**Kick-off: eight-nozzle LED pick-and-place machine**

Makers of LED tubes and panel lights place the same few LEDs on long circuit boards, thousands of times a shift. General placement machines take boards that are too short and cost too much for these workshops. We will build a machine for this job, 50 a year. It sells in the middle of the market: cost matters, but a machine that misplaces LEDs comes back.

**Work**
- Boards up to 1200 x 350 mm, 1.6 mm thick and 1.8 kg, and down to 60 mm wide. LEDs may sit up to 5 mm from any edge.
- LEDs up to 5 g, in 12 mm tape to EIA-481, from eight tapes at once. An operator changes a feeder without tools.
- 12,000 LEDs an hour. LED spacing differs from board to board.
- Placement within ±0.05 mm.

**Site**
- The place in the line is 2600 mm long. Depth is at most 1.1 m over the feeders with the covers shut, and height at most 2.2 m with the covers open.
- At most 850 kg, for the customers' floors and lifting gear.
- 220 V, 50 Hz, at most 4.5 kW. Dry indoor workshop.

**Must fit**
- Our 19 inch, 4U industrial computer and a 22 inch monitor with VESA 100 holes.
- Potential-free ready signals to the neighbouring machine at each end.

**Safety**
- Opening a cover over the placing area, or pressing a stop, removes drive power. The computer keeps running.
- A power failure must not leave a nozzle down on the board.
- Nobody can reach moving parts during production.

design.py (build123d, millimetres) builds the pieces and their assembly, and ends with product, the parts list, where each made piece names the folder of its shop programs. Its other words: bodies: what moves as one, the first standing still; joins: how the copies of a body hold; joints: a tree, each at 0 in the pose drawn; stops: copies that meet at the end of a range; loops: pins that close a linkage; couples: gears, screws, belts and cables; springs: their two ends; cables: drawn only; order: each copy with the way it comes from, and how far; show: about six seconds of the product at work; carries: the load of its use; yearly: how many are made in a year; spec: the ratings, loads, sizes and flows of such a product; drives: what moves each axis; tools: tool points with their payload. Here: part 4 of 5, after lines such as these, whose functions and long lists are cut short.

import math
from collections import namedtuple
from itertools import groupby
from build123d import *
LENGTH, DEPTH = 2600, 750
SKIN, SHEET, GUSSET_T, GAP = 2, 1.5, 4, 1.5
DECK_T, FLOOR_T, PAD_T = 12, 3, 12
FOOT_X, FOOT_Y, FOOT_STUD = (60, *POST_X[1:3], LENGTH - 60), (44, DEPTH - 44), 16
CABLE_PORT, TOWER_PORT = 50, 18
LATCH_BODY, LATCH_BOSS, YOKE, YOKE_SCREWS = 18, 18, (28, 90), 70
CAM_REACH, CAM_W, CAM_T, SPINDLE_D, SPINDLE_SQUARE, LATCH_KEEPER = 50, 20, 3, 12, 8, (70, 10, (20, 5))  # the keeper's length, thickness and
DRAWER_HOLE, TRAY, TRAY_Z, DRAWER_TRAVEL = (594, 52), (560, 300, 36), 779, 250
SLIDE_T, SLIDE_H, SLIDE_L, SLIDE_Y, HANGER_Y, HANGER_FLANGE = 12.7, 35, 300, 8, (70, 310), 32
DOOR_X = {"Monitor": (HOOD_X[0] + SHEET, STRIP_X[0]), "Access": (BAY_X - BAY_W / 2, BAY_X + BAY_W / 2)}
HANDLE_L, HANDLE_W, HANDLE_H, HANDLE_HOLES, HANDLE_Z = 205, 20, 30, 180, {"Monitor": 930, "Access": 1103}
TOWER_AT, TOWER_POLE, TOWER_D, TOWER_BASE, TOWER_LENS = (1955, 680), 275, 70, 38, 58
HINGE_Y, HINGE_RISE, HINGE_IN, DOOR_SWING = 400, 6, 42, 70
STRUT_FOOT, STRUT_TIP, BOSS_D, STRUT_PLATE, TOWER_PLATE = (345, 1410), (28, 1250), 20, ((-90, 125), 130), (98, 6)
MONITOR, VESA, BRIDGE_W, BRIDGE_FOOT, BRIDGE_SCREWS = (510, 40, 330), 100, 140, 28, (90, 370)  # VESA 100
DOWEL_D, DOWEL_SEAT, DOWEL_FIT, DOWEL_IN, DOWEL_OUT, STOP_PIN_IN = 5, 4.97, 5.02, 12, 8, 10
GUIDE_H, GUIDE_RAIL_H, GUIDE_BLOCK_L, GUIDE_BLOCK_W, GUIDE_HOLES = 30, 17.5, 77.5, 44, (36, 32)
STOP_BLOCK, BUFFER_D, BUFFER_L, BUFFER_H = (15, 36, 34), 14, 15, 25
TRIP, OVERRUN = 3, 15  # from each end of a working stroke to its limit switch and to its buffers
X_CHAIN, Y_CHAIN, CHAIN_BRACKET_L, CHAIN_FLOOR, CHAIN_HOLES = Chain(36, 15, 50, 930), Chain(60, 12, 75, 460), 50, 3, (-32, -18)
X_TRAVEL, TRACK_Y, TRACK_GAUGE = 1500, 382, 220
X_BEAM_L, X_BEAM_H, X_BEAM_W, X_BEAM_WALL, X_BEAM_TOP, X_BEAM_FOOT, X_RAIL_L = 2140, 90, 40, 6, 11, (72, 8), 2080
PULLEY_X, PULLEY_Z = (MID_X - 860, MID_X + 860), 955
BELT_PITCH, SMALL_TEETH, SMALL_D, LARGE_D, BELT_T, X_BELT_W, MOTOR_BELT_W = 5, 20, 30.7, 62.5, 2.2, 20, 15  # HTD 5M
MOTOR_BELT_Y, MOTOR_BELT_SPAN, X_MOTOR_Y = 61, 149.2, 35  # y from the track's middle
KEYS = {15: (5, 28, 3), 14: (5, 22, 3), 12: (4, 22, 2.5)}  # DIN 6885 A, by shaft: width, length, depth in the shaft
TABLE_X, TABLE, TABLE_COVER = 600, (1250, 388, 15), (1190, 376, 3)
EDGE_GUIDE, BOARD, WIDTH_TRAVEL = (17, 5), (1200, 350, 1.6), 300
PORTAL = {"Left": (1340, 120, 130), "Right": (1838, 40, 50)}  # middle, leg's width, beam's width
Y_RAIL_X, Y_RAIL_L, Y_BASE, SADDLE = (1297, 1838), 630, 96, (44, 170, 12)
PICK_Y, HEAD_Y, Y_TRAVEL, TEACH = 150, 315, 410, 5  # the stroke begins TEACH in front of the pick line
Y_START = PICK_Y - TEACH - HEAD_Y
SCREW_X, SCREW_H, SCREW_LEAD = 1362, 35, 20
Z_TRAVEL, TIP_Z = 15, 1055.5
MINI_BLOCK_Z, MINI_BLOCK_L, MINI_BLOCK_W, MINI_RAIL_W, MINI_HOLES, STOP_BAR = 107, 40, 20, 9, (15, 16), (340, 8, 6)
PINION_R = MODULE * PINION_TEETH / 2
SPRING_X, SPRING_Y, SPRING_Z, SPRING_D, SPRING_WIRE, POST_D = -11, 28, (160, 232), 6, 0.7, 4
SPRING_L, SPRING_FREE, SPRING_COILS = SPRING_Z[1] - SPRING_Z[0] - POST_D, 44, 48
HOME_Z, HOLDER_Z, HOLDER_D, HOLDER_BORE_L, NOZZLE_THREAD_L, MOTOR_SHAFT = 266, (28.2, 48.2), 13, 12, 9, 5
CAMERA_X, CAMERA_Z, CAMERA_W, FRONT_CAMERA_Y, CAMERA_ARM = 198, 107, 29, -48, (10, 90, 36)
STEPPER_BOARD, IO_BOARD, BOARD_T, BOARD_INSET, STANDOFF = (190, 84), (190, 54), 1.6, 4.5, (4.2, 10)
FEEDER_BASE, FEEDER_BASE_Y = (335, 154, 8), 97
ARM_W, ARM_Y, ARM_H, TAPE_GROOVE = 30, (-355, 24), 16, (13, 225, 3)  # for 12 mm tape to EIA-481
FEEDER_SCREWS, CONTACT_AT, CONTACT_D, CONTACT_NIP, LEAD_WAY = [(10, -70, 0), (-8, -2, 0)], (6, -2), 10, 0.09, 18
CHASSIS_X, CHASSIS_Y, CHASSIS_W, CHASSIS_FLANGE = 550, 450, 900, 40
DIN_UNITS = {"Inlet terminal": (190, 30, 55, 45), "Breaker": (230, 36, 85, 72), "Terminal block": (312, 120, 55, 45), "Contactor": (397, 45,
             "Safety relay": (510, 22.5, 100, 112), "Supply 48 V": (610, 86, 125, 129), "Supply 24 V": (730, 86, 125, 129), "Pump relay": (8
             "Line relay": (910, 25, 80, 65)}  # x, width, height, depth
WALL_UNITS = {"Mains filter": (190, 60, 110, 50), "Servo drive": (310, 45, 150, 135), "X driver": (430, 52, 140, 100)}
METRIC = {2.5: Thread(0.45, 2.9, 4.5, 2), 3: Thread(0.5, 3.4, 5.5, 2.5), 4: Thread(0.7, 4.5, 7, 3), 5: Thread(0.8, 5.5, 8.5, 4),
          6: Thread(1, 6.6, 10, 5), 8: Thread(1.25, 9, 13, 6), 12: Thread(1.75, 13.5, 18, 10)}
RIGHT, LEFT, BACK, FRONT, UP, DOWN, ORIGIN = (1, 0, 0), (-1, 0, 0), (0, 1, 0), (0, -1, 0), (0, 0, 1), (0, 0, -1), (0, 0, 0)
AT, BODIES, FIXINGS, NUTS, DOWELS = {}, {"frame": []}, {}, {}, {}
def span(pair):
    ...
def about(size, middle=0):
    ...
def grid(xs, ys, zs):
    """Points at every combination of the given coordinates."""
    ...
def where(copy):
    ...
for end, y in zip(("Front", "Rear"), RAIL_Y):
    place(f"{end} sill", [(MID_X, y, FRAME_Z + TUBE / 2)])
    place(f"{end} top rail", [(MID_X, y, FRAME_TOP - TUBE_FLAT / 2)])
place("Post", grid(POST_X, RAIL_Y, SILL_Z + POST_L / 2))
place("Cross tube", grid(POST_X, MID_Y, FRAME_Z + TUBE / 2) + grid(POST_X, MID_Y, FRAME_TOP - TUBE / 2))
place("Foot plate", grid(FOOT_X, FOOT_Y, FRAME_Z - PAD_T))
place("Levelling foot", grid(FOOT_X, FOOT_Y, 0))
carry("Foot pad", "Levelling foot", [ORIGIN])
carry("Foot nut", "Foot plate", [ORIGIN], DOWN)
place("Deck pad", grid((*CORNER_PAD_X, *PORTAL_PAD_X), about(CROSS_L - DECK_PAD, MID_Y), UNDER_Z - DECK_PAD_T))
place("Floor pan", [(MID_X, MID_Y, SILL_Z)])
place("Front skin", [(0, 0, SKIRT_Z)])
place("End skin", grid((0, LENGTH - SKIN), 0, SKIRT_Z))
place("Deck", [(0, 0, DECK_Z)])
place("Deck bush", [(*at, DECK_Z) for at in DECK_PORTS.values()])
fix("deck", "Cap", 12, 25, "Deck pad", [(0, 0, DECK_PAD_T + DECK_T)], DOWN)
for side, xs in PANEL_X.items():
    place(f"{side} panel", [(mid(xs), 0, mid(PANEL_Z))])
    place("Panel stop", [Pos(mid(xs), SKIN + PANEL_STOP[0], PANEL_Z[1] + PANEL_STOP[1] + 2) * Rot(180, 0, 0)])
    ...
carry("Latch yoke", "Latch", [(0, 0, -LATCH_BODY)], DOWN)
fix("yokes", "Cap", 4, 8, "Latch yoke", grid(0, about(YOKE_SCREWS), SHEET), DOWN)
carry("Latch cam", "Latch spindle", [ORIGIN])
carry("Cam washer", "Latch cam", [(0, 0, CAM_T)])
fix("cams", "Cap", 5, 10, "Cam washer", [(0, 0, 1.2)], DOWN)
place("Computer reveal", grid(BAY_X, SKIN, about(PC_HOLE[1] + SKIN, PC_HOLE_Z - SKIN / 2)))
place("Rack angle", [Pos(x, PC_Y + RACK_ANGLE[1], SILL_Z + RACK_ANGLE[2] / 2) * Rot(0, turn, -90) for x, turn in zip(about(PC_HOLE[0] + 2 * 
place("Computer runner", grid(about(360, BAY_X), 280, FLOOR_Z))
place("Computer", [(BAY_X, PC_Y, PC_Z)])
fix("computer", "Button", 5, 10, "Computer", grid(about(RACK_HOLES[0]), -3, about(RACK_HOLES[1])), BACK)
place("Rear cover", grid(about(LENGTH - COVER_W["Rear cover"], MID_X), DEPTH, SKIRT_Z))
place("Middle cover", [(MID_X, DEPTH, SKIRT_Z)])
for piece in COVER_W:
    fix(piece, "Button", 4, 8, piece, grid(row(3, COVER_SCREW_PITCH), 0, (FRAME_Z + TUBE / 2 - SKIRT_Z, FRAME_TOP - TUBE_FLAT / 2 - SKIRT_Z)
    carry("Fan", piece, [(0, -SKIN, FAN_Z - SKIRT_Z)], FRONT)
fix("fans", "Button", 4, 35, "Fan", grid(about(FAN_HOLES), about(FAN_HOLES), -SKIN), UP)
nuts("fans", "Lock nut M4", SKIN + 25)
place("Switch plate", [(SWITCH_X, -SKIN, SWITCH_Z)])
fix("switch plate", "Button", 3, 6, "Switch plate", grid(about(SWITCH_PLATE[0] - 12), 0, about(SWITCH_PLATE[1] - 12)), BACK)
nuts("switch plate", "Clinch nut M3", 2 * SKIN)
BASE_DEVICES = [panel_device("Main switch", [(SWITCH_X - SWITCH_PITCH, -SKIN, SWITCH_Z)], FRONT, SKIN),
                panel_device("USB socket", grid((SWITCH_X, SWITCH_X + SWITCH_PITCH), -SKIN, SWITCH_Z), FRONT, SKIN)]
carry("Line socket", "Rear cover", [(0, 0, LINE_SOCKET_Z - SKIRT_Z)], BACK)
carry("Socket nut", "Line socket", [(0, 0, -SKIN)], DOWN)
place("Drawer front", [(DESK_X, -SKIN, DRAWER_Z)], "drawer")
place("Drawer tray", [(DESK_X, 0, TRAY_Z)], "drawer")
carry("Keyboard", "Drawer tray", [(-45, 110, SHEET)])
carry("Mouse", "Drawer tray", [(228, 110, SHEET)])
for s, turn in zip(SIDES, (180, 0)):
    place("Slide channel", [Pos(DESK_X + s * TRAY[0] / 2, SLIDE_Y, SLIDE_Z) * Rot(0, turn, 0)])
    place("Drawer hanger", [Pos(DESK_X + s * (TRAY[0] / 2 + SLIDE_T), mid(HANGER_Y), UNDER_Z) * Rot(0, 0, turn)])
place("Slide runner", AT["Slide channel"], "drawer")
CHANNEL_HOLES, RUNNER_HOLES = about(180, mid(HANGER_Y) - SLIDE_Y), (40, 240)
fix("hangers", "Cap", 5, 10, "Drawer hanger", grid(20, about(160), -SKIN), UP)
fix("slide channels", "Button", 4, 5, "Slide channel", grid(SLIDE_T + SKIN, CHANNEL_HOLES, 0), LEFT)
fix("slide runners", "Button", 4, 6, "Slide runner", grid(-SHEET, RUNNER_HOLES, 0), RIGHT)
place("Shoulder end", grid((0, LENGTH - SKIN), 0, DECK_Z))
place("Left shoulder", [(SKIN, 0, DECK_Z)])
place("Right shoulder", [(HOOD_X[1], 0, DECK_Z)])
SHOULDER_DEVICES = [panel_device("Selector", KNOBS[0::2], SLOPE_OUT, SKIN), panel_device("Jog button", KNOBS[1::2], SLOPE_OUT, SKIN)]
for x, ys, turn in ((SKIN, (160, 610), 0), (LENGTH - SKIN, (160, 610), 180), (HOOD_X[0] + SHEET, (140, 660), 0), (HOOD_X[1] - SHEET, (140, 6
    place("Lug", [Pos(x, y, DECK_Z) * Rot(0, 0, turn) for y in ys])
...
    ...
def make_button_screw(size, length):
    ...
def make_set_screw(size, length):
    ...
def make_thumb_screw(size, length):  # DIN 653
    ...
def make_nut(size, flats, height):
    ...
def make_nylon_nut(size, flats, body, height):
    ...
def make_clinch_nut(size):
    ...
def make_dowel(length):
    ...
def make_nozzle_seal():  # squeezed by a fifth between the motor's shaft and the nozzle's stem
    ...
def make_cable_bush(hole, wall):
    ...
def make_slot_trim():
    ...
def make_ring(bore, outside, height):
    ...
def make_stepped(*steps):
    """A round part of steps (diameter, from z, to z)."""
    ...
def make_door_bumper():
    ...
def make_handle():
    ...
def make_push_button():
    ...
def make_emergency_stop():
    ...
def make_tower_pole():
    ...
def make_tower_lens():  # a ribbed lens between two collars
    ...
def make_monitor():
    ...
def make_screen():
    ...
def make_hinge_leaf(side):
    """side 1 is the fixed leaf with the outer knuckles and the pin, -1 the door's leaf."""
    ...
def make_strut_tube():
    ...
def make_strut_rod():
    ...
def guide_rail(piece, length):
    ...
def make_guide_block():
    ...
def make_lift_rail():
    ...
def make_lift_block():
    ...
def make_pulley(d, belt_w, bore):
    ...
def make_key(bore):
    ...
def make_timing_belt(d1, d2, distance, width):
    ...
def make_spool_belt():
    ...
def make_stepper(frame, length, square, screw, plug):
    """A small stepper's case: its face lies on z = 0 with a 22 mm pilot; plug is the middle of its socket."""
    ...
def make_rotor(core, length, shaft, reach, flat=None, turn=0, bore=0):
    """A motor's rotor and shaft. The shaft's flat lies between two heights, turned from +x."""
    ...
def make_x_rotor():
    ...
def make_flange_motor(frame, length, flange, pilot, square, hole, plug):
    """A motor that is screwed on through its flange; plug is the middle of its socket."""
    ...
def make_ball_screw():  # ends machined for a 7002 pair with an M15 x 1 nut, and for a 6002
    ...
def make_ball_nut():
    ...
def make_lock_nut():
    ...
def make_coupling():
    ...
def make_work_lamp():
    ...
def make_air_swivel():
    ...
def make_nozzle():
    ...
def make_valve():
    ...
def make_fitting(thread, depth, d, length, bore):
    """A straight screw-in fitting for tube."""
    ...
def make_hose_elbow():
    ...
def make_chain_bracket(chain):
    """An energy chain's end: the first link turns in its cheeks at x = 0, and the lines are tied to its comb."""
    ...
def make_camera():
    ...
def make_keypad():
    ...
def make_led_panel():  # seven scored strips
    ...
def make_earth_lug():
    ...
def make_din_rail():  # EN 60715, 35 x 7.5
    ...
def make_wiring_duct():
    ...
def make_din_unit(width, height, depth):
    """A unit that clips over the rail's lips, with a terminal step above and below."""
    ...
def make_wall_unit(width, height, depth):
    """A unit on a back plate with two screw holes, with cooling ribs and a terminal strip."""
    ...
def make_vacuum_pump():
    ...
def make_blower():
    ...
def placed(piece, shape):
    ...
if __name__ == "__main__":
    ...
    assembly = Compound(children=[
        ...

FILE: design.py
        *placed("Notch lining", make_notch_lining()),  # Notch lining
        *placed("Hood rib", make_hood_rib()),  # Hood rib
        AT["Hood roof"][0] * make_hood_roof(),  # Hood roof-1
        AT["Button strip"][0] * make_button_strip(),  # Button strip-1
        AT["Right hood"][0] * make_right_hood(),  # Right hood-1
        AT["Monitor door"][0] * make_monitor_door(),  # Monitor door-1
        *placed("Monitor cheek", make_monitor_cheek()),  # Monitor cheek
        *placed("Handle", make_handle()),  # Handle
        AT["Monitor hinge bar"][0] * make_monitor_hinge_bar(),  # Monitor hinge bar-1
        AT["Monitor roof bar"][0] * make_monitor_roof_bar(),  # Monitor roof bar-1
        *placed("Hinge fixed leaf", make_hinge_leaf(1)),  # Hinge fixed leaf
        *placed("Hinge door leaf", make_hinge_leaf(-1)),  # Hinge door leaf
        *placed("Strut boss", make_strut_boss()),  # Strut boss
        *placed("Strut plate", make_strut_plate()),  # Strut plate
        *placed("Strut pin", make_stepped((6, -11, 0), (8, 0, 10), (13, 10, 15.5))),  # Strut pin
        *placed("Monitor strut tube", make_strut_tube()),  # Monitor strut tube
        *placed("Monitor strut rod", make_strut_rod()),  # Monitor strut rod
        *placed("Door stop", make_door_stop()),  # Door stop
        *placed("Door switch", make_stepped((8, -35, 0))),  # Door switch
        *placed("Switch tab", make_switch_tab()),  # Switch tab
        AT["Access door"][0] * make_access_door(),  # Access door-1
        *placed("Access cheek", make_access_cheek()),  # Access cheek
        AT["Access hinge bar"][0] * make_access_hinge_bar(),  # Access hinge bar-1
        AT["Access roof bar"][0] * make_access_roof_bar(),  # Access roof bar-1
        *placed("Access strut tube", make_strut_tube()),  # Access strut tube
        *placed("Access strut rod", make_strut_rod()),  # Access strut rod
        *placed("Door bumper", make_door_bumper()),  # Door bumper
        *placed("Switch nut", make_nut(8, 13, 4)),  # Switch nut
        AT["Window"][0] * make_window(),  # Window-1
        AT["Window frame"][0] * make_window_frame(),  # Window frame-1
        *placed("Window strip", make_window_strip()),  # Window strip
        AT["Monitor"][0] * make_monitor(),  # Monitor-1
        AT["Screen"][0] * make_screen(),  # Screen-1
        AT["Monitor bridge"][0] * make_monitor_bridge(),  # Monitor bridge-1
        *placed("Monitor bar", make_monitor_bar()),  # Monitor bar
        *placed("Green button", make_push_button()),  # Green button
        *placed("Red button", make_push_button()),  # Red button
        *placed("Emergency stop", make_emergency_stop()),  # Emergency stop
        *placed("Stop disc", make_ring(22.3, 60, 1)),  # Stop disc
        *placed("Button bezel", make_ring(22, 30, 7)),  # Button bezel
        AT["Tower pole"][0] * make_tower_pole(),  # Tower pole-1
        AT["Tower green"][0] * make_tower_lens(),  # Tower green-1
        AT["Tower red"][0] * make_tower_lens(),  # Tower red-1
        AT["Tower cap"][0] * make_stepped((TOWER_D, 0, 12), (TOWER_D - 8, 12, 15)),  # Tower cap-1
        AT["Tower plate"][0] * make_tower_plate(),  # Tower plate-1
        AT["Tower bush"][0] * make_cable_bush(TOWER_PORT, TOWER_PLATE[1] + SHEET),  # Tower bush-1
        *placed("X beam", make_x_beam()),  # X beam
        *placed("X rail", guide_rail("X rail", X_RAIL_L)),  # X rail
        *placed("X block", make_guide_block()),  # X block
        AT["X carriage"][0] * make_x_carriage(),  # X carriage-1
        *placed("Pulley base", make_pulley_base()),  # Pulley base
        AT["Idler shaft"][0] * make_idler_shaft(),  # Idler shaft-1
        *placed("Belt pulley", make_pulley(*PULLEYS["Belt pulley"])),  # Belt pulley
        *placed("Pulley cheek", make_pulley_cheek()),  # Pulley cheek
        *placed("Bearing 6001 outer", make_ring(17.3, 28, 8)),  # Bearing 6001 outer
        *placed("Bearing 6001 inner", make_ring(12, 17.1, 8)),  # Bearing 6001 inner
        AT["Drive shaft"][0] * make_drive_shaft(),  # Drive shaft-1
        AT["Tension block"][0] * make_tension_block(),  # Tension block-1
        AT["X motor bracket"][0] * make_x_motor_bracket(),  # X motor bracket-1
        AT["X motor"][0] * make_flange_motor(86, 114, 10, 73, 69.6, 5.5, (0, 50, -95)),  # X motor-1
        AT["X rotor"][0] * make_x_rotor(),  # X rotor-1
        *placed("Lock nut M5", make_nylon_nut(5, 8, 4.7, 6.2)),  # Lock nut M5
        AT["Motor pulley"][0] * make_pulley(*PULLEYS["Motor pulley"]),  # Motor pulley-1
        AT["Large pulley"][0] * make_pulley(*PULLEYS["Large pulley"]),  # Large pulley-1
        *placed("Belt pulley key", make_key(PULLEYS["Belt pulley"][2])),  # Belt pulley key
        AT["Motor pulley key"][0] * make_key(PULLEYS["Motor pulley"][2]),  # Motor pulley key-1
        AT["Large pulley key"][0] * make_key(PULLEYS["Large pulley"][2]),  # Large pulley key-1
        AT["X belt"][0] * make_timing_belt(SMALL_D, SMALL_D, span(PULLEY_X), X_BELT_W),  # X belt-1
        AT["Motor belt"][0] * make_timing_belt(LARGE_D, SMALL_D, MOTOR_BELT_SPAN, MOTOR_BELT_W),  # Motor belt-1
        AT["Belt clamp"][0] * make_belt_clamp(),  # Belt clamp-1
        AT["Belt jaw"][0] * make_belt_jaw(),  # Belt jaw-1
        AT["Platform"][0] * make_platform(),  # Platform-1
        AT["Platform cover"][0] * make_platform_cover(),  # Platform cover-1
        AT["Hose elbow"][0] * make_hose_elbow(),  # Hose elbow-1
        AT["Elbow nut"][0] * make_nut(16, 19, 4),  # Elbow nut-1
        AT["Front guide"][0] * make_front_guide(),  # Front guide-1
        AT["Rear guide"][0] * make_rear_guide(),  # Rear guide-1
        *placed("Slot nut", make_slot_nut()),  # Slot nut
        *placed("Dowel 5x14", make_dowel(14)),  # Dowel 5x14
        *placed("Dowel 5x20", make_dowel(DOWEL_IN + DOWEL_OUT)),  # Dowel 5x20

        AT["LED panel"][0] * make_led_panel(),  # LED panel-1
        AT["Chain trough"][0] * make_chain_trough(),  # Chain trough-1
        *placed("X chain bracket", make_chain_bracket(X_CHAIN)),  # X chain bracket
        *placed("Left leg foot", make_left_leg_foot()),  # Left leg foot
        *placed("Left leg", make_left_leg()),  # Left leg
        *placed("Left leg cap", make_left_leg_cap()),  # Left leg cap
        AT["Left Y beam"][0] * make_left_y_beam(),  # Left Y beam-1
        *placed("Work lamp", make_work_lamp()),  # Work lamp
        *placed("Right leg foot", make_right_leg_foot()),  # Right leg foot
        *placed("Right leg", make_right_leg()),  # Right leg
        *placed("Right leg cap", make_right_leg_cap()),  # Right leg cap
        AT["Right Y beam"][0] * make_right_y_beam(),  # Right Y beam-1
        *placed("Y rail", guide_rail("Y rail", Y_RAIL_L)),  # Y rail
        *placed("Y block", make_guide_block()),  # Y block
        *placed("Saddle", make_saddle()),  # Saddle
        *placed("Stop block", make_stop_block()),  # Stop block
        *placed("Buffer", make_stepped((8, -10, 0), (BUFFER_D, 0, BUFFER_L))),  # Buffer
        *placed("Switch bracket", make_switch_bracket()),  # Switch bracket
        *placed("Limit switch", make_stepped((8, -30, 0))),  # Limit switch
        *placed("Limit nut", make_nut(8, 13, 4)),  # Limit nut
        AT["Y motor mount"][0] * make_y_motor_mount(),  # Y motor mount-1
        AT["Y fixed block"][0] * make_y_fixed_block(),  # Y fixed block-1
        AT["Y end block"][0] * make_y_end_block(),  # Y end block-1
        AT["Y motor"][0] * make_flange_motor(60, 88, 7, 50, 49.5, 4.5, (-38, 0, -65)),  # Y motor-1
        AT["Y rotor"][0] * make_rotor(30, 88, 14, 30),  # Y rotor-1
        AT["Bearing cap"][0] * make_bearing_cap(),  # Bearing cap-1
        AT["Ball screw"][0] * make_ball_screw(),  # Ball screw-1
        AT["Lock nut"][0] * make_lock_nut(),  # Lock nut-1
        AT["Coupling"][0] * make_coupling(),  # Coupling-1
        *placed("Bearing 7002 outer", make_ring(20.6, 32, 9)),  # Bearing 7002 outer
        *placed("Bearing 7002 inner", make_ring(15, 20.4, 9)),  # Bearing 7002 inner
        AT["Bearing 6002 outer"][0] * make_ring(20.6, 32, 9),  # Bearing 6002 outer-1
        AT["Bearing 6002 inner"][0] * make_ring(15, 20.4, 9),  # Bearing 6002 inner-1
        AT["Cross beam"][0] * make_cross_beam(),  # Cross beam-1
        AT["Ball nut"][0] * make_ball_nut(),  # Ball nut-1
        AT["Head plate"][0] * make_head_plate(),  # Head plate-1
        *placed("Lift rail", make_lift_rail()),  # Lift rail
        *placed("Lift block", make_lift_block()),  # Lift block
        *placed("Stop bar", make_stop_bar()),  # Stop bar
        *placed("Lift slide", make_lift_slide()),  # Lift slide
        *placed("Rack", make_rack()),  # Rack
        *placed("Lift motor", make_stepper(42, 40, 31, 3, (0, 25, -35))),  # Lift motor
        *placed("Lift rotor", make_rotor(21, 40, MOTOR_SHAFT, 24, (8, 24), 90)),  # Lift rotor
        *placed("Pinion", make_pinion()),  # Pinion
        *placed("Lift spring", make_lift_spring()),  # Lift spring
        *placed("Spring post", make_stepped((3, -5, 0), (POST_D, 0, 7))),  # Spring post
        *placed("Home switch", make_stepped((5, -25, 0))),  # Home switch
        *placed("Home nut", make_nut(5, 7, 2.5)),  # Home nut
        *placed("Turn motor", make_stepper(28, 45, 23, 2.5, (0, 18, -38))),  # Turn motor
        *placed("Turn rotor", make_rotor(14, 45, MOTOR_SHAFT, 22, (13, 19), 90, bore=2.5)),  # Turn rotor
        *placed("Air swivel", make_air_swivel()),  # Air swivel
        *placed("Nozzle holder", make_nozzle_holder()),  # Nozzle holder
        *placed("Nozzle", make_nozzle()),  # Nozzle
        *placed("Nozzle seal", make_nozzle_seal()),  # Nozzle seal
        AT["Head cover"][0] * make_head_cover(),  # Head cover-1
        AT["Slot trim"][0] * make_slot_trim(),  # Slot trim-1
        AT["Manifold"][0] * make_manifold(),  # Manifold-1
        *placed("Valve", make_valve()),  # Valve
        *placed("Vacuum filter", make_fitting(5, 4, 10, 28, 2.5)),  # Vacuum filter
        *placed("Pressure sensor", make_stepped((5, -4, 0), (10, 0, 14))),  # Pressure sensor
        AT["Gallery plug"][0] * make_stepped((10, -7, 0), (14, 0, 3)),  # Gallery plug-1
        AT["Hose nipple"][0] * make_fitting(10, 7, 14, 18, 6),  # Hose nipple-1
        AT["Blow valve"][0] * make_stepped((6, -6, 0), (12, 0, 4), (16, 4, 36), (11, 36, 46)),  # Blow valve-1
        AT["Blow plug"][0] * make_stepped((6, -6, 0), (10, 0, 3)),  # Blow plug-1
        *placed("Camera", make_camera()),  # Camera
        *placed("Ring light", make_ring(28, 50, 16)),  # Ring light
        AT["Camera spacer"][0] * make_camera_spacer(),  # Camera spacer-1
        AT["Camera arm"][0] * make_camera_arm(),  # Camera arm-1
        AT["Loop shelf"][0] * make_loop_shelf(),  # Loop shelf-1
        *placed("Y chain bracket", make_chain_bracket(Y_CHAIN)),  # Y chain bracket
        *placed("Clinch nut M4", make_clinch_nut(4)),  # Clinch nut M4
        AT["Feeder base"][0] * make_feeder_base(),  # Feeder base-1
        *placed("Feeder arm", make_feeder_arm()),  # Feeder arm
        *placed("Feeder plug", make_stepped((CONTACT_D + CONTACT_NIP, 0, ARM_H))),  # Feeder plug
        *placed("Feeder socket", make_stepped((CONTACT_D + CONTACT_NIP, 0, FEEDER_BASE[2] + DECK_T))),  # Feeder socket
        *placed("Tape keeper", make_tape_keeper()),  # Tape keeper
        *placed("Feeder riser", make_feeder_riser()),  # Feeder riser
        *placed("Feeder body", make_feeder_body()),  # Feeder body
        *placed("Keypad", make_keypad()),  # Keypad
        *placed("Tape cover", make_tape_cover()),  # Tape cover
        *placed("Feeder motor", make_stepper(42, 23, 31, 3, (0, 25, -10))),  # Feeder motor
        *placed("Feeder rotor", make_rotor(21, 23, MOTOR_SHAFT, 18, (11, 18), -90)),  # Feeder rotor
        *placed("Sprocket", make_sprocket()),  # Sprocket
        *placed("Spool pin", make_stepped((4, -8, 0), (5, 0, 20), (16, 20, 23.5))),  # Spool pin
        *placed("Film spool", make_film_spool()),  # Film spool
        *placed("Spool belt", make_spool_belt()),  # Spool belt
        AT["Tape chute"][0] * make_tape_chute(),  # Tape chute-1
        AT["Chassis"][0] * make_chassis(),  # Chassis-1
        *placed("Clinch nut M5", make_clinch_nut(5)),  # Clinch nut M5
        AT["DIN rail"][0] * make_din_rail(),  # DIN rail-1
        AT["Wiring duct"][0] * make_wiring_duct(),  # Wiring duct-1
        AT["Inlet terminal"][0] * make_din_unit(*DIN_UNITS["Inlet terminal"][1:]),  # Inlet terminal-1
        AT["Breaker"][0] * make_din_unit(*DIN_UNITS["Breaker"][1:]),  # Breaker-1
        AT["Terminal block"][0] * make_din_unit(*DIN_UNITS["Terminal block"][1:]),  # Terminal block-1
        *placed("Contactor", make_din_unit(*DIN_UNITS["Contactor"][1:])),  # Contactor
        AT["Safety relay"][0] * make_din_unit(*DIN_UNITS["Safety relay"][1:]),  # Safety relay-1
        AT["Supply 48 V"][0] * make_din_unit(*DIN_UNITS["Supply 48 V"][1:]),  # Supply 48 V-1
        AT["Supply 24 V"][0] * make_din_unit(*DIN_UNITS["Supply 24 V"][1:]),  # Supply 24 V-1
        AT["Pump relay"][0] * make_din_unit(*DIN_UNITS["Pump relay"][1:]),  # Pump relay-1
        AT["Line relay"][0] * make_din_unit(*DIN_UNITS["Line relay"][1:]),  # Line relay-1
        AT["Mains filter"][0] * make_wall_unit(*WALL_UNITS["Mains filter"][1:]),  # Mains filter-1
        AT["Servo drive"][0] * make_wall_unit(*WALL_UNITS["Servo drive"][1:]),  # Servo drive-1
        AT["X driver"][0] * make_wall_unit(*WALL_UNITS["X driver"][1:]),  # X driver-1
        *placed("Stepper board", make_stepper_board()),  # Stepper board
        *placed("IO board", make_io_board()),  # IO board
        *placed("Standoff", make_ring(3, *STANDOFF)),  # Standoff
        AT["Vacuum pump"][0] * make_vacuum_pump(),  # Vacuum pump-1
        AT["Blower"][0] * make_blower(),  # Blower-1
        AT["Mains gland"][0] * make_fitting(25, 10, 30, 28, 14),  # Mains gland-1
        AT["Gland nut"][0] * make_nut(25, 32, 5),  # Gland nut-1
        *placed("Earth tab", make_earth_tab()),  # Earth tab
        *placed("Lock washer", make_ring(5.3, 10, 0.6)),  # Lock washer
        *placed("Earth lug", make_earth_lug()),  # Earth lug
        *placed("Button screw M3x5", make_button_screw(3, 5)),  # Button screw M3x5
        *placed("Button screw M3x6", make_button_screw(3, 6)),  # Button screw M3x6
        *placed("Button screw M4x5", make_button_screw(4, 5)),  # Button screw M4x5
        *placed("Button screw M4x6", make_button_screw(4, 6)),  # Button screw M4x6
        *placed("Button screw M4x8", make_button_screw(4, 8)),  # Button screw M4x8
        *placed("Button screw M4x12", make_button_screw(4, 12)),  # Button screw M4x12
        *placed("Button screw M4x35", make_button_screw(4, 35)),  # Button screw M4x35
        *placed("Button screw M5x10", make_button_screw(5, 10)),  # Button screw M5x10
        *placed("Button screw M5x12", make_button_screw(5, 12)),  # Button screw M5x12
        *placed("Cap screw M2.5x10", make_cap_screw(2.5, 10)),  # Cap screw M2.5x10
        *placed("Cap screw M3x6", make_cap_screw(3, 6)),  # Cap screw M3x6

        *placed("Cap screw M3x8", make_cap_screw(3, 8)),  # Cap screw M3x8
        *placed("Cap screw M3x10", make_cap_screw(3, 10)),  # Cap screw M3x10
        *placed("Cap screw M3x12", make_cap_screw(3, 12)),  # Cap screw M3x12
        *placed("Cap screw M3x20", make_cap_screw(3, 20)),  # Cap screw M3x20
        *placed("Cap screw M3x25", make_cap_screw(3, 25)),  # Cap screw M3x25
        *placed("Cap screw M4x8", make_cap_screw(4, 8)),  # Cap screw M4x8
        *placed("Cap screw M4x12", make_cap_screw(4, 12)),  # Cap screw M4x12
        *placed("Cap screw M4x16", make_cap_screw(4, 16)),  # Cap screw M4x16
        *placed("Cap screw M4x20", make_cap_screw(4, 20)),  # Cap screw M4x20
        *placed("Cap screw M4x35", make_cap_screw(4, 35)),  # Cap screw M4x35
        *placed("Cap screw M4x50", make_cap_screw(4, 50)),  # Cap screw M4x50
        *placed("Cap screw M5x8", make_cap_screw(5, 8)),  # Cap screw M5x8
        *placed("Cap screw M5x10", make_cap_screw(5, 10)),  # Cap screw M5x10
        *placed("Cap screw M5x12", make_cap_screw(5, 12)),  # Cap screw M5x12
        *placed("Cap screw M5x16", make_cap_screw(5, 16)),  # Cap screw M5x16
        *placed("Cap screw M5x20", make_cap_screw(5, 20)),  # Cap screw M5x20
        *placed("Cap screw M5x25", make_cap_screw(5, 25)),  # Cap screw M5x25
        *placed("Cap screw M5x35", make_cap_screw(5, 35)),  # Cap screw M5x35
        AT["Cap screw M5x40"][0] * make_cap_screw(5, 40),  # Cap screw M5x40-1
        *placed("Cap screw M6x16", make_cap_screw(6, 16)),  # Cap screw M6x16
        *placed("Cap screw M6x20", make_cap_screw(6, 20)),  # Cap screw M6x20
        *placed("Cap screw M6x25", make_cap_screw(6, 25)),  # Cap screw M6x25
        *placed("Cap screw M6x35", make_cap_screw(6, 35)),  # Cap screw M6x35
        *placed("Cap screw M8x30", make_cap_screw(8, 30)),  # Cap screw M8x30
        *placed("Cap screw M12x25", make_cap_screw(12, 25)),  # Cap screw M12x25
        *placed("Set screw M3x4", make_set_screw(3, 4)),  # Set screw M3x4
        *placed("Set screw M4x4", make_set_screw(4, 4)),  # Set screw M4x4
        *placed("Thumb screw M4x16", make_thumb_screw(4, 16)),  # Thumb screw M4x16
        *placed("Thumb screw M6x25", make_thumb_screw(6, 25)),  # Thumb screw M6x25
    ])


# ---------------------------------------------------------------- Parts list
S235, DC01, ALU, ALU_SHEET, PROFILE, STAINLESS = "mild steel S235", "steel DC01", "aluminium 6061-T6", "aluminium 5052-H32", "aluminium 6063-T6", "stainless steel 304"
GREY, CREAM, PORTAL_GREY, BLACK_ALU, CLEAR_ALU, ZINC, BLACKENED = "#64646b paint", "#dcdad0 paint", "#8494a0 paint", "#161618 anodised aluminium", "aluminium", "zinc steel", "blackened steel"
HINGE_BARS, ROOF_BARS = ([f"{door} {kind} bar" for door in DOOR_X] for kind in ("hinge", "roof"))
MADE = {
    (S235, GREY): ["Front sill", "Rear sill", "Front top rail", "Rear top rail", "Post", "Cross tube", "Foot plate", "Deck pad", "Floor pan", "Panel stop",
                   "Latch keeper", "Rack angle", "Computer runner", "Lug", "Earth tab"],
    (S235, "#2c2c2e paint"): ["Deck", "Left Y beam", "Right Y beam"],
    (DC01, GREY): ["Front skin", "Computer reveal", "End skin", "Rear cover", "Middle cover", "Shoulder end", "Left shoulder", "Right shoulder"],
    (DC01, "#737985 paint"): ["Switch plate"],
    (DC01, CREAM): ["Left panel", "Right panel", "Drawer front", "Drawer tray", "Hood end", "Hood rib", "Hood roof", "Button strip", "Right hood",
                    "Notch lining", "Monitor door", "Access door", "Window strip"],
    (S235, CREAM): ["Panel pin", "Monitor cheek", "Access cheek", *HINGE_BARS, *ROOF_BARS, "Window frame", "Monitor bar", "Strut boss", "Strut plate",
                    "Tower plate", "Door stop", "Switch tab"],
    (S235, PORTAL_GREY): [f"{side} leg{part}" for side in PORTAL for part in ("", " foot", " cap")],
    ("galvanised steel DX51D", ZINC): ["Latch cam", "Drawer hanger", "Chassis", "Tape chute", "Monitor bridge", "Loop shelf", "Chain trough"],
    (S235, ZINC): ["X motor bracket", "Bearing cap"],
    ("steel C45", BLACKENED): ["Idler shaft", "Drive shaft", "Rack"],
    ("acrylic", "#1238b0 clear"): ["Window"],
    (PROFILE, CLEAR_ALU): ["X beam", "Front guide", "Rear guide"],
    (PROFILE, BLACK_ALU): ["Manifold"],
    (ALU, CLEAR_ALU): ["X carriage", "Pulley base", "Pulley cheek", "Tension block", "Belt clamp", "Belt jaw", "Platform", "Feeder riser"],
    (ALU, BLACK_ALU): ["Stop block", "Y motor mount", "Y fixed block", "Y end block", "Saddle", "Cross beam", "Head plate", "Stop bar", "Lift slide",
                       "Switch bracket", "Camera spacer", "Camera arm", "Feeder base", "Feeder arm", "Feeder body"],
    (ALU_SHEET, CLEAR_ALU): ["Platform cover"],
    (ALU_SHEET, BLACK_ALU): ["Head cover"],
    (STAINLESS, "stainless steel"): ["Tape keeper", "Lift spring"],
    ("stainless spring steel 301", "stainless steel"): ["Tape cover"],
    ("stainless steel 303", "stainless steel"): ["Sprocket", "Pinion"],
    ("brass C360", "brass"): ["Nozzle holder", "Slot nut"],
    ("acetal (POM)", "black plastic"): ["Film spool"],
    ("FR4", "green"): ["Stepper board", "IO board"],
}
PIECES = {name: {"folder": name.lower().replace(" ", "_"), "material": material, "finish": finish} for (material, finish), names in MADE.items() for name in names}
PIECES["Lift spring"]["flexible"] = True


def threads(male, d, starts, way, length, pitch=None):
    return [{"male": male, "d": d, "pitch": pitch or METRIC[d].pitch, "from": list(p), "to": list(Vector(p) + Vector(way) * length)} for p in starts]


def shank(d, length, pitch=None, z=0):
    return threads(True, d, [(0, 0, z)], DOWN, length, pitch)


def nut_thread(d, length, pitch):
    return threads(False, d, [ORIGIN], UP, length, pitch)


def buy(catalogue, *parts):
    """One catalogue item; each of its parts is (piece, material, finish, grams) and perhaps its threads."""
    for piece, material, finish, grams, *screwed in parts:
        PIECES[piece] = {"bought": catalogue, "material": material, "finish": finish, "grams": grams, "threads": sum(screwed, [])}


PIECES["Foot plate"]["threads"] = nut_thread(FOOT_STUD, PAD_T, 2)
STEEL, PLASTIC, BLACK, BRIGHT = "steel", "PA6-GF30", "black plastic", "stainless steel"
for name in AT:
    kind, _, size = name.partition(" screw ")
    if kind in ("Cap", "Button", "Set"):
        PIECES[name] = {"bought": f"{dict(Cap='ISO4762', Button='ISO7380', Set='ISO4026')[kind]} {size}"}
for name, standard in {"Lock nut M4": "ISO10511 M4", "Lock nut M5": "ISO7040 M5", "Limit nut": "ISO4035 M8x1", "Nozzle seal": "ORING 3x1",
                       **{f"Clinch nut M{size}": f"CLINCH M{size}" for size in CLINCH},
                       "Foot nut": "ISO4032 M16", "Switch nut": "ISO4035 M8x1", "Dowel 5x14": "ISO2338 5x14", "Dowel 5x20": "ISO2338 5x20",
                       "Standoff": "STANDOFF M3x10", "Door bumper": "FOOT 10x3",
                       **{f"Bearing {size} {ring}": f"BEARING {size}" for size in (6001, 6002) for ring in ("inner", "outer")}}.items():
    PIECES[name] = {"bought": standard}
buy("knurled thumb screw DIN 653 M4x16", ("Thumb screw M4x16", STEEL, BRIGHT, 7, shank(4, 16)))
buy("knurled thumb screw DIN 653 M6x25", ("Thumb screw M6x25", STEEL, BRIGHT, 24, shank(6, 25)))
buy("levelling foot M16x100, 80 mm pad, 10 kN", ("Levelling foot", STEEL, ZINC, 185, shank(FOOT_STUD, 88, 2, 152)), ("Foot pad", PLASTIC, BLACK, 170))
buy("key-locked flush lever latch MS603, quarter turn", ("Latch", "zinc", "#8e9094 paint", 170, threads(False, 4, grid(0, about(YOKE_SCREWS), -LATCH_BODY), UP, 9)),
    ("Latch spindle", "zinc", ZINC, 20, threads(False, 5, [(0, 0, CAM_T - 0.5)], DOWN, 11)))
buy("mounting yoke for a flush latch", ("Latch yoke", STEEL, ZINC, 60))
buy("large washer ISO 7093 M5", ("Cam washer", STEEL, ZINC, 1.5))
buy("bow handle, 180 mm centres", ("Handle", "zinc", "#1c1c20 paint", 170, threads(False, 5, grid(about(HANDLE_HOLES), 0, 0), FRONT, 10)))
buy("butt hinge 50 x 50", ("Hinge fixed leaf", "zinc", "black paint", 50), ("Hinge door leaf", "zinc", "black paint", 38))
for door, force in (("Monitor", 350), ("Access", 170)):  # they carry a door from 20 degrees up; below that, its weight shuts it
    buy(f"gas strut 8/18 with eyes, damped both ways, {force} N", (f"{door} strut tube", STEEL, "black paint", 160), (f"{door} strut rod", STEEL, "chrome", 95))
buy("shoulder screw ISO 7379 8x10 M6", ("Strut pin", STEEL, BLACKENED, 11, shank(6, 11)))
buy("shoulder screw 5x20 M4 with knurled head", ("Spool pin", STEEL, BLACKENED, 9, shank(4, 8)))
buy("ball slide 35 x 300 with hold-in detent", ("Slide channel", STEEL, ZINC, 220, threads(False, 4, grid(SLIDE_T, CHANNEL_HOLES, 0), LEFT, 3.5)),
    ("Slide runner", STEEL, ZINC, 160, threads(False, 4, grid(0, RUNNER_HOLES, 0), RIGHT, 5)))
buy("industrial computer, 19 inch 4U, with motion and CAN card, 230 V 300 W", ("Computer", STEEL, "#161616 paint", 13000))
buy("open-frame monitor 22 inch, VESA 100, 24 V 25 W", ("Monitor", STEEL, "black paint", 3200, threads(False, 4, grid(about(VESA), MONITOR[1], about(VESA)), FRONT, 8)),
    ("Screen", "glass", "#e6d8f0 plastic", 600))
buy("USB keyboard", ("Keyboard", "ABS", BLACK, 550))
buy("USB mouse", ("Mouse", "ABS", BLACK, 90))
buy("fan 120 x 25, 24 V 4 W", ("Fan", PLASTIC, BLACK, 150))
for piece, catalogue, finish in (("Main switch", "rotary main switch 22 mm, two poles, 230 V 25 A", BLACK), ("USB socket", "USB panel socket 22 mm", BLACK),
                                 ("Selector", "selector switch 22 mm with long lever, 24 V", BLACK), ("Jog button", "black push button 22 mm, 24 V", BLACK),
                                 ("Emergency stop", "emergency stop 22 mm, two break contacts, 24 V", "#e02830 plastic")):
    buy(catalogue, (piece, PLASTIC, finish, 40, shank(22, 12, 1)))
for colour, finish in (("Green", "#18c090 plastic"), ("Red", "#901018 plastic")):
    buy(f"{colour.lower()} push button 22 mm, 24 V", (f"{colour} button", PLASTIC, finish, 30, shank(22, 12, 1)))
buy("bezel ring for a 22 mm button", ("Button bezel", "zinc", "chrome", 12))
buy("emergency stop backing disc 60 mm", ("Stop disc", "ABS", "#f0a820 plastic", 3))
buy("ring nut M22x1", ("Ring nut", PLASTIC, BLACK, 2, nut_thread(22, 5, 1)))
buy("GX16 panel socket for SMEMA line signals", ("Line socket", "brass", "nickel", 18, shank(16, 10, 1)))
buy("panel nut M16x1", ("Socket nut", "brass", "nickel", 3, nut_thread(16, 3, 1)))
buy("cable gland M25x1.5", ("Mains gland", PLASTIC, BLACK, 22, shank(25, 10, 1.5)))
buy("gland nut M25x1.5", ("Gland nut", PLASTIC, BLACK, 3, nut_thread(25, 5, 1.5)))
buy("signal tower 70 mm on a pole, red and green, 24 V 4 W", ("Tower pole", ALU, "black paint", 330), ("Tower green", "PC", "#18e0a0 plastic", 90),
    ("Tower red", "PC", "#a01818 plastic", 90), ("Tower cap", "PC", BLACK, 30))
buy("LED work lamp 400 mm, 24 V 6 W", ("Work lamp", ALU, "#303034 paint", 260))
for axis, grams in (("X", 4600), ("Y", 1390)):  # ordered with any two holes of a rail within 0.4 of their distance, and gauged on receipt
    buy(f"linear guide HGR20 with wiped HGH20CA blocks, {axis} axis", (f"{axis} rail", STEEL, "steel", grams),
        (f"{axis} block", STEEL, "steel", 300, threads(False, 5, grid(about(GUIDE_HOLES[0]), about(GUIDE_HOLES[1]), GUIDE_H), DOWN, 6)))
buy("miniature linear guide MGN9H, 55 mm", ("Lift rail", STEEL, BRIGHT, 21),
    ("Lift block", STEEL, BRIGHT, 26, threads(False, 3, grid(about(MINI_HOLES[0]), about(MINI_HOLES[1]), 10), DOWN, 3)))
for piece, (d, width, bore) in PULLEYS.items():
    teeth = SMALL_TEETH * round(d / SMALL_D)
    buy(f"timing pulley HTD 5M, {teeth} teeth, {width} wide, bore {bore}", (piece, ALU, CLEAR_ALU, teeth ** 2 / 10, threads(False, 4, [(14, 0, -width / 2 - 5.5)], LEFT, 14 - bore / 2)))
    buy("parallel key DIN 6885 A {0}x{0}x{1}".format(*KEYS[bore]), (f"{piece} key", STEEL, "steel", round(KEYS[bore][0] ** 2 * KEYS[bore][1] / 130, 1)))
buy("open-ended steel-cord timing belt HTD 5M-20, 3540 long", ("X belt", "rubber", "black rubber", 280))
buy("timing belt HTD 450-5M-15", ("Motor belt", "rubber", "black rubber", 25))
buy("endless round belt, 2 mm polyurethane 85 A, 213 long before it is stretched on", ("Spool belt", "rubber", "black rubber", 0.8))
buy("urethane buffer 14 x 15, M8x1", ("Buffer", "rubber", "black rubber", 7, shank(8, 10, 1)))
buy("inductive proximity switch M8x1, 3 mm range, 24 V", ("Limit switch", "brass", "nickel", 10, shank(8, 30, 1)))
buy("inductive safety door switch M8x1, 3 mm range, 24 V", ("Door switch", "brass", "nickel", 12, shank(8, 30, 1)))
buy("inductive proximity switch M5x0.5, 1.5 mm range, 24 V", ("Home switch", STEEL, BRIGHT, 3, shank(5, 20, 0.5)))

buy("stepper motor NEMA 34, 8.5 N m, 48 V 6 A", ("X motor", STEEL, "black paint", 2700), ("X rotor", STEEL, "steel", 1100))
buy("AC servo motor 60 mm with 17 bit encoder, 230 V 400 W, 1.27 N m", ("Y motor", ALU, CLEAR_ALU, 850), ("Y rotor", STEEL, "steel", 400))
buy("stepper motor NEMA 17, 0.42 N m, 24 V 1.2 A", ("Lift motor", STEEL, "black paint", 200, threads(False, 3, grid(about(31), about(31), 0), DOWN, 5)), ("Lift rotor", STEEL, "steel", 80))
buy("hollow-shaft stepper motor NEMA 11 with sealed air swivel, 0.09 N m, 24 V 0.7 A",
    ("Turn motor", STEEL, "black paint", 95, threads(False, 2.5, grid(about(23), about(23), 0), DOWN, 5)), ("Turn rotor", STEEL, "steel", 40), ("Air swivel", ALU, "chrome", 11))
buy("flat stepper motor NEMA 17, 0.17 N m, 24 V 1 A", ("Feeder motor", STEEL, "black paint", 115, threads(False, 3, grid(about(31), about(31), 0), DOWN, 5)), ("Feeder rotor", STEEL, "steel", 35))
buy("ball screw 20 x 20, C5, with preloaded and wiped nut", ("Ball screw", STEEL, "steel", 1300, shank(15, 12, 1)), ("Ball nut", STEEL, "steel", 420))
buy("angular contact ball bearing 7002, one of a pair", ("Bearing 7002 outer", STEEL, "steel", 22), ("Bearing 7002 inner", STEEL, "steel", 10))
buy("precision lock nut M15x1", ("Lock nut", STEEL, BLACKENED, 18, nut_thread(15, 10, 1)))
buy("disc coupling with clamp hubs, 14 to 12 mm, 6 N m", ("Coupling", ALU, CLEAR_ALU, 55))
buy("spring anchor post with eye, M3", ("Spring post", STEEL, BRIGHT, 1.2, shank(3, 5)))
buy("sprung LED nozzle with ceramic tip, M6", ("Nozzle", STEEL, BLACKENED, 7, shank(6, 7, z=HOLDER_Z[0] + 7)))
buy("3/2 vacuum solenoid valve with face seal, 24 V 2 W", ("Valve", PLASTIC, "#30383c plastic", 35))
buy("vacuum filter fitting, M5 to 4 mm tube", ("Vacuum filter", "PC", "white plastic", 4, shank(5, 4)))
buy("vacuum pressure sensor M5, 24 V", ("Pressure sensor", PLASTIC, BLACK, 4, shank(5, 4)))
buy("sealed screw plug M10x1", ("Gallery plug", "brass", "nickel", 8, shank(10, 7, 1)))
buy("sealed blanking screw M6", ("Blow plug", "brass", "nickel", 3, shank(6, 6)))
buy("screw-in 3/2 solenoid valve with throttle, M6 to 6 mm tube, 24 V 2 W", ("Blow valve", "brass", "nickel", 35, shank(6, 6)))
for axis, chain, grams in (("X", X_CHAIN, 20), ("Y", Y_CHAIN, 22)):
    buy(f"end bracket with tie comb for an energy chain {chain.width} wide, R{chain.radius}, {chain.length} long", (f"{axis} chain bracket", PLASTIC, BLACK, grams))
buy("press-in plug with six spring pins, 10 mm, 24 V 2 A", ("Feeder plug", PLASTIC, BLACK, 2))
buy("press-in socket with six contact pads, 10 mm, 24 V 2 A", ("Feeder socket", PLASTIC, BLACK, 3))
buy("push-in fitting, M10x1 to 8 mm tube", ("Hose nipple", "brass", "nickel", 16, shank(10, 7, 1)))
buy("bulkhead elbow with face seal, M16x1 to 16 mm tube", ("Hose elbow", "brass", "nickel", 85, shank(16, 7, 1)))
buy("bulkhead nut M16x1", ("Elbow nut", "brass", "nickel", 4, nut_thread(16, 4, 1)))
buy("sensor nut M5x0.5", ("Home nut", STEEL, BRIGHT, 0.5, nut_thread(5, 2.5, 0.5)))
buy("ribbed push-in cable bush for a 50 mm hole", ("Deck bush", "LDPE", BLACK, 7))
buy("ribbed push-in cable bush for an 18 mm hole", ("Tower bush", "LDPE", BLACK, 1.4))
buy("self-adhesive edge trim for 2 mm sheet", ("Slot trim", "PVC", BLACK, 5))
buy("USB 3 camera 29 mm with 25 mm lens and ring light, 24 V 5 W", ("Camera", ALU, "black paint", 130, threads(False, 3, grid(0, CAMERA_W / 2, about(22)), FRONT, 5)), ("Ring light", ALU, "black paint", 40))
buy("self-adhesive membrane keypad, three keys", ("Keypad", "PET", "#a8b4b8 plastic", 1))
buy("aluminium LED circuit panel 1200 x 350", ("LED panel", ALU, "white paint", 1800))
PIECES["LED panel"]["prop"] = True
buy("mounting rail EN 60715 35 x 7.5", ("DIN rail", STEEL, ZINC, 330))
buy("slotted wiring duct 60 x 60", ("Wiring duct", "PVC", "grey plastic", 260))
for piece, catalogue, grams in (("Breaker", "circuit breaker, two poles, 230 V C25", 220), ("Terminal block", "fused terminal block with earth terminals, 10 A a power branch, 4 A a control branch, 4 mm2", 260),
                                ("Contactor", "contactor 230 V 25 A, 24 V coil", 370), ("Safety relay", "two-channel safety relay 24 V with monitored reset", 200),
                                ("Inlet terminal", "shrouded inlet terminals with earth terminal, 230 V 32 A", 70), ("Line relay", "isolating relay module, four channels, 24 V", 110),
                                ("Supply 48 V", "power supply 230 V to 48 V 10 A", 1500), ("Supply 24 V", "power supply 230 V to 24 V 20 A", 1500),
                                ("Pump relay", "two-channel motor relay 230 V 10 A, 24 V coils", 120)):
    buy(f"{catalogue}, with rail clip", (piece, "PC V0", "light grey plastic", grams))
buy("ring terminal M5 for the earth wire, 4 mm2", ("Earth lug", "copper", "tin", 2))
buy("serrated lock washer DIN 6798 M5", ("Lock washer", STEEL, ZINC, 0.3))
buy("mains filter 230 V 25 A", ("Mains filter", STEEL, ZINC, 500))
buy("AC servo drive 230 V 400 W, 8.4 A peak", ("Servo drive", ALU, "black paint", 1000))
buy("microstepping driver 48 V, 7.2 A peak", ("X driver", ALU, "black paint", 600))
buy("oil-free piston pump with a vacuum head and a pressure head with relief valve, on rubber mounts, 230 V 320 W", ("Vacuum pump", ALU, CLEAR_ALU, 7000))
buy("side channel blower with relief valve, on rubber mounts, 230 V 370 W", ("Blower", ALU, "grey paint", 10500))


# ---------------------------------------------------------------- Joins
def copies(*names):
    """All copies of the named pieces."""
    return [c for name in names for c in (name if isinstance(name, list) else [f"{name}-{k + 1}" for k in range(len(AT[name]))] if name in AT else [name])]


def some(piece, *numbers):
    return [f"{piece}-{k}" for k in numbers]


def join(kind, firsts, seconds):
    """Pairs two sets of copies in order, sharing the shorter set out evenly."""
    firsts, seconds = copies(firsts), copies(seconds)
    return [[first, seconds[k * len(seconds) // len(firsts)], kind] for k, first in enumerate(firsts)]


SILLS, TOP_RAILS = copies("Front sill", "Rear sill"), copies("Front top rail", "Rear top rail")
LOW_TUBES, HIGH_TUBES = copies("Cross tube")[:4], copies("Cross tube")[4:]
PANELS, DOORS = copies("Left panel", "Right panel"), copies("Monitor door", "Access door")
DOOR_WALLS, CHEEKS = ["Hood end-1", *copies("Hood rib")], copies("Monitor cheek", "Access cheek")
CLINCHED = {"Front skin": NUTS["switch plate"], "Floor pan": NUTS["chassis foot"] + NUTS["Vacuum pump"] + NUTS["Blower"],
            "Chassis": [nut for name in ("earth", "DIN rail", "Wiring duct", *WALL_UNITS) for nut in NUTS[name]],
            "Loop shelf": NUTS["Y chain"][:2], "Head cover": NUTS["Y chain"][2:]}
DOWELLED = {"Deck": [pin for name in ("X beams", "Left legs", "Right legs", "feeder base") for pin in DOWELS[name]],
            "Left leg cap": DOWELS["Left beam"], "Right leg cap": DOWELS["Right beam"], "Cross beam": DOWELS["saddles"] + DOWELS["head"],
            "Left Y beam": [*RAIL_PINS[:3], *[pin for name in SCREW_BLOCKS for pin in DOWELS[name]]], "Right Y beam": RAIL_PINS[3:],
            "Feeder base": FEEDER_DOWELS, "Platform": STOP_PIN}
CHASSIS_STANDOFFS, HEAD_STANDOFFS = ([c for c in copies("Standoff") if c in BODIES[body]] for body in ("frame", "head"))
WELDS = [  # MIG on the frame and legs, TIG stitches on sheet
    ("Post", SILLS * 4), ("Post", TOP_RAILS * 4), *[(LOW_TUBES, sill) for sill in SILLS], *[(HIGH_TUBES, rail) for rail in TOP_RAILS],
    ("Foot plate", SILLS * 4), (copies("Deck pad")[:8], HIGH_TUBES), ("Deck pad", TOP_RAILS * 6), (LOW_TUBES, "Floor pan"), ("Computer runner", "Floor pan"),
    (copies(SILLS[0], TOP_RAILS[0], "Panel stop", "Latch keeper", "Rack angle", "Computer reveal"), "Front skin"), ("Rack angle", SILLS[0]), (some("Post", 1, 2, 7, 8), "End skin"),
    ("Notch lining", "Hood end"), ("Switch tab", some("Hood rib", 1, 3)), ("Panel pin", PANELS), ("Drawer tray", "Drawer front"), (copies("Left shoulder", "Right shoulder"), "Shoulder end"),
    (some("Lug", *range(1, 9)), copies("Shoulder end", "Hood end")), (some("Lug", 9, 10), "Hood rib-2"),
    (copies("Hood end", "Hood rib", "Right hood", "Tower plate", *ROOF_BARS), "Hood roof"), (some("Hood rib", 1, 2), "Button strip"),
    (["Hood rib-3", "Hood end-2"], "Right hood"), ("Tower plate", "Hood rib-3"), ("Strut plate", DOOR_WALLS), ("Strut plate", copies(*ROOF_BARS)),
    ("Strut boss", "Strut plate"), (copies("Door stop")[0::2], DOOR_WALLS), (copies("Door stop")[1::2], "Strut plate"), ("Earth tab", [copy for copy, _, _ in EARTHED]),
    (CHEEKS, DOORS), (CHEEKS, copies(*HINGE_BARS)), (copies(*HINGE_BARS), DOORS), ("Monitor bar", "Monitor door"), ("Window frame", "Access door"),
    *[(f"{side} leg", f"{side} leg {end}") for side in PORTAL for end in ("foot", "cap")]]
JOINS = [
    *[pair for firsts, seconds in WELDS for pair in join("weld", firsts, seconds)],
    *join("press", "Bearing 6001 outer", "Pulley cheek"), *join("press", "Bearing 6001 inner", copies("Idler shaft", "Drive shaft")),
    *join("press", copies("Bearing 7002 inner", "Bearing 6002 inner"), "Ball screw"),
    *[pair for sheet, clinched in CLINCHED.items() for pair in join("press", clinched, sheet)], *join("press", "Deck bush", "Deck"), *join("press", "Tower bush", "Tower plate"),
    *[pair for piece, pins in DOWELLED.items() for pair in join("press", pins, piece)], *join("press", "Feeder plug", "Feeder arm"), *join("press", "Feeder socket", "Feeder base"),
    *join("press", CHASSIS_STANDOFFS, "Chassis"), *join("press", HEAD_STANDOFFS, "Head cover"),
    *join("clamp", ["Coupling-1"] * 2, copies("Y rotor", "Ball screw")), *join("snap", copies(*DIN_UNITS), "DIN rail"),
    *join("glue", "Door bumper", "Door stop"), *join("glue", "Keypad", "Feeder body"), *join("glue", "Slot trim", "Head cover"),
    *join("rests", copies("Keyboard", "Mouse"), "Drawer tray"),
]


# ---------------------------------------------------------------- Motion
def joint(name, kind, on, moves, at, axis, limits=None, **more):
    return {"name": name, "type": kind, "on": on, "moves": moves, "at": list(where(at).position), "axis": list(axis), **({"range": limits} if limits else {}), **more}


def drive(name, motor, k, rated, peak, speed):
    return {"joint": name, "by": [f"{motor} motor-{k}", f"{motor} rotor-{k}"], "rated": rated, "peak": peak, "speed": speed, "brake": False}


X_RANGE, Y_RANGE = [-OVERRUN, X_TRAVEL + OVERRUN], [Y_START - OVERRUN, Y_START + Y_TRAVEL + OVERRUN]  # from buffer to buffer
JOINTS = [
    joint("X", "slide", "frame", "table", "X carriage-1", RIGHT, X_RANGE),
    joint("X pulley", "hinge", "frame", "X pulley", "Drive shaft-1", BACK),
    joint("X idler", "hinge", "frame", "X idler", "Idler shaft-1", BACK),
    joint("X rotor", "hinge", "frame", "X rotor", "X rotor-1", BACK),
    joint("Y", "slide", "frame", "head", "Cross beam-1", BACK, Y_RANGE),
    joint("Y screw", "hinge", "frame", "Y screw", "Ball screw-1", BACK),
    joint("board width", "slide", "table", "rear guide", "Rear guide-1", FRONT, [0, WIDTH_TRAVEL], after={"unload": TABLE[0]}, holds_by=["Slot nut-1", "Platform-1"]),
    joint("unload", "slide", "table", "LED panel", "LED panel-1", LEFT, [0, TABLE[0]], comes_out=True, lifts_off=True),
    joint("drawer", "slide", "frame", "drawer", "Drawer tray-1", FRONT, [0, DRAWER_TRAVEL]),
    *[joint(f"latch {k}", "hinge", "frame", f"latch {k}", f"Latch spindle-{k}", BACK, [0, 90], holds_by=[f"Latch-{k}", f"Latch spindle-{k}"]) for k in (1, 2, 3, 4)],
]
COUPLES = [
    {"follows": "X pulley", "drive": "X", "ratio": 360 / (SMALL_TEETH * BELT_PITCH), "between": ["Belt pulley-2", "Belt clamp-1"], "belt": "X belt-1"},
    {"follows": "X idler", "drive": "X pulley", "between": ["Belt pulley-1", "Belt pulley-2"], "belt": "X belt-1"},
    {"follows": "X rotor", "drive": "X pulley", "ratio": 2, "between": ["Motor pulley-1", "Large pulley-1"], "belt": "Motor belt-1"},
    {"follows": "Y screw", "drive": "Y", "ratio": -360 / SCREW_LEAD, "between": ["Ball screw-1", "Ball nut-1"], "unit": True},
]
STOPS = [{"joint": "X", "at": X_RANGE[0], "between": ["X block-1", "Buffer-1"]}, {"joint": "X", "at": X_RANGE[1], "between": ["X block-3", "Buffer-2"]},
         {"joint": "Y", "at": Y_RANGE[0], "between": ["Y block-1", "Buffer-5"]}, {"joint": "Y", "at": Y_RANGE[1], "between": ["Y block-2", "Buffer-6"]},
         *[{"joint": "board width", "at": at, "between": ["Slot nut-1", "Platform-1"]} for at in (0, WIDTH_TRAVEL)],
         {"joint": "unload", "at": 0, "between": ["LED panel-1", *STOP_PIN]}]
# X: 2.5 N m at 600 rpm, doubled, on a 15.9 mm radius; the driver is set to two thirds of the motor's current, so that it stalls before the belt's teeth jump.
# Y: 1.27 N m on a 20 mm lead at 90 %. Z: 0.37 N m at the drivers' 1.5 A, on a 10 mm radius.
DRIVES = [drive("X", "X", 1, 300, 700, 500), drive("Y", "Y", 1, 360, 1070, 1000)]
LOOPS, SPRINGS = [], []
for k in STATIONS:
    JOINTS += [joint(f"Z{k}", "slide", "head", f"lift {k}", f"Lift block-{k}", UP, [-Z_TRAVEL, 0]),
               joint(f"pinion {k}", "hinge", "head", f"pinion {k}", f"Pinion-{k}", BACK),
               joint(f"R{k}", "hinge", f"lift {k}", f"nozzle {k}", f"Turn rotor-{k}", UP, [-180, 180]),
               joint(f"feed {k}", "hinge", "frame", f"sprocket {k}", f"Sprocket-{k}", LEFT),
               joint(f"spool {k}", "hinge", "frame", f"spool {k}", f"Film spool-{k}", LEFT)]
    COUPLES += [{"follows": f"pinion {k}", "drive": f"Z{k}", "ratio": math.degrees(1 / PINION_R), "between": [f"Pinion-{k}", f"Rack-{k}"]},
                {"follows": f"spool {k}", "drive": f"feed {k}", "between": [f"Film spool-{k}", f"Sprocket-{k}"], "belt": f"Spool belt-{k}"}]
    STOPS += [{"joint": f"Z{k}", "at": at, "between": [f"Lift block-{k}", bar]} for at, bar in zip((-Z_TRAVEL, 0), copies("Stop bar"))]
    DRIVES += [drive(f"Z{k}", "Lift", k, 25, 37, 400), drive(f"R{k}", "Turn", k, 0.05, 0.09, 1440), drive(f"feed {k}", "Feeder", k, 0.13, 0.17, 360)]
    foot = where(f"Lift spring-{k}").position
    SPRINGS.append({"copy": f"Lift spring-{k}", "from": [f"lift {k}", list(foot)], "to": ["head", list(foot + (0, 0, SPRING_L))]})
for n, door in enumerate(DOOR_X):
    name = door.lower()
    JOINTS.append(joint(f"{name} door", "hinge", "frame", f"{name} door", f"Hinge fixed leaf-{2 * n + 1}", LEFT, [0, DOOR_SWING],
                        holds_by=[f"{door} strut tube-1", f"{door} strut rod-1"]))
    STOPS += [{"joint": f"{name} door", "at": at, "between": [f"{door} cheek-1", f"Door bumper-{4 * n + k}"]} for k, at in ((1, 0), (2, DOOR_SWING))]
    for k in (1, 2):
        JOINTS += [joint(f"{name} strut {k}", "hinge", "frame", f"{name} strut {k}", f"{door} strut tube-{k}", LEFT),
                   joint(f"{name} rod {k}", "slide", f"{name} strut {k}", f"{name} rod {k}", f"{door} strut rod-{k}", STRUT_WAY.normalized())]
        LOOPS.append({"between": [f"{name} rod {k}", f"{name} door"], "at": list(where(f"{door} strut rod-{k}").position), "axis": list(LEFT)})


# ---------------------------------------------------------------- Order of assembly
def first(*names):
    return [{"put": copies(*names)}]


def put(way, travel, *names):
    return [{"put": copies(*names), "from": list(way), "travel": travel}]


def lead(path, *names, **more):
    """Copies that reach their place by several straight moves, given from the place outward."""
    return [{"put": copies(*names), "path": [list(move) for move in path], **more}]


def axial(travel, *names, out=()):
    """Copies that each come in along their own z axis; out leads on from there to the open."""
    ways = {}
    for copy in copies(*names):
        ways.setdefault(tuple(round(v, 4) + 0 for v in where(copy).z_axis.direction), []).append(copy)
    return [step for way, alike in ways.items() for step in (lead([Vector(way) * travel, *out], alike) if out else put(way, travel, alike))]


def screw_in(*fixings, part=1, of=1, out=()):
    """Drives sets of screws, or one equal share of each set."""
    steps = []
    for screws in (FIXINGS[name] for name in fixings):
        share = len(screws.copies) // of
        steps += axial(screws.length + screws.sunk + 3, screws.copies[(part - 1) * share:part * share], out=out)
    return steps


def by_rear(drop):
    """Down from the deck and out through the open back."""
    return [(0, 0, -drop), (0, DEPTH, 0)]


def by_front(drop):
    """Down from the deck and out through the left panel's opening."""
    return [(0, 0, -drop), (0, -CHASSIS_Y, 0)]


def group(name, *steps):
    return [{"group": name, "steps": sum(steps, [])}]


def wind(*names):
    return [{"put": copies(*names), "in_place": "wound"}]


def fit_devices(devices):
    return [step for heads, nuts, _ in devices for step in axial(60, heads) + axial(52, nuts)]


def fit_boards(body):
    boards, screws = ([c for c in names if c in BODIES[body]] for names in (copies("Stepper board", "IO board"), FIXINGS["Stepper board"].copies + FIXINGS["IO board"].copies))
    return axial(20, boards) + axial(10, screws)


def clinch(sheet):
    """A sheet with its clinch nuts pressed in."""
    return first(sheet) + axial(10, CLINCHED[sheet])


def earth_lug(k):
    return axial(10, f"Lock washer-{k}") + axial(10, f"Earth lug-{k}") + screw_in("earth", part=k, of=len(AT["Earth lug"]))


def earth(copy):
    return [step for k, (on, _, _) in enumerate(EARTHED, 1) if on == copy for step in axial(10, f"Earth tab-{k}") + earth_lug(k)]
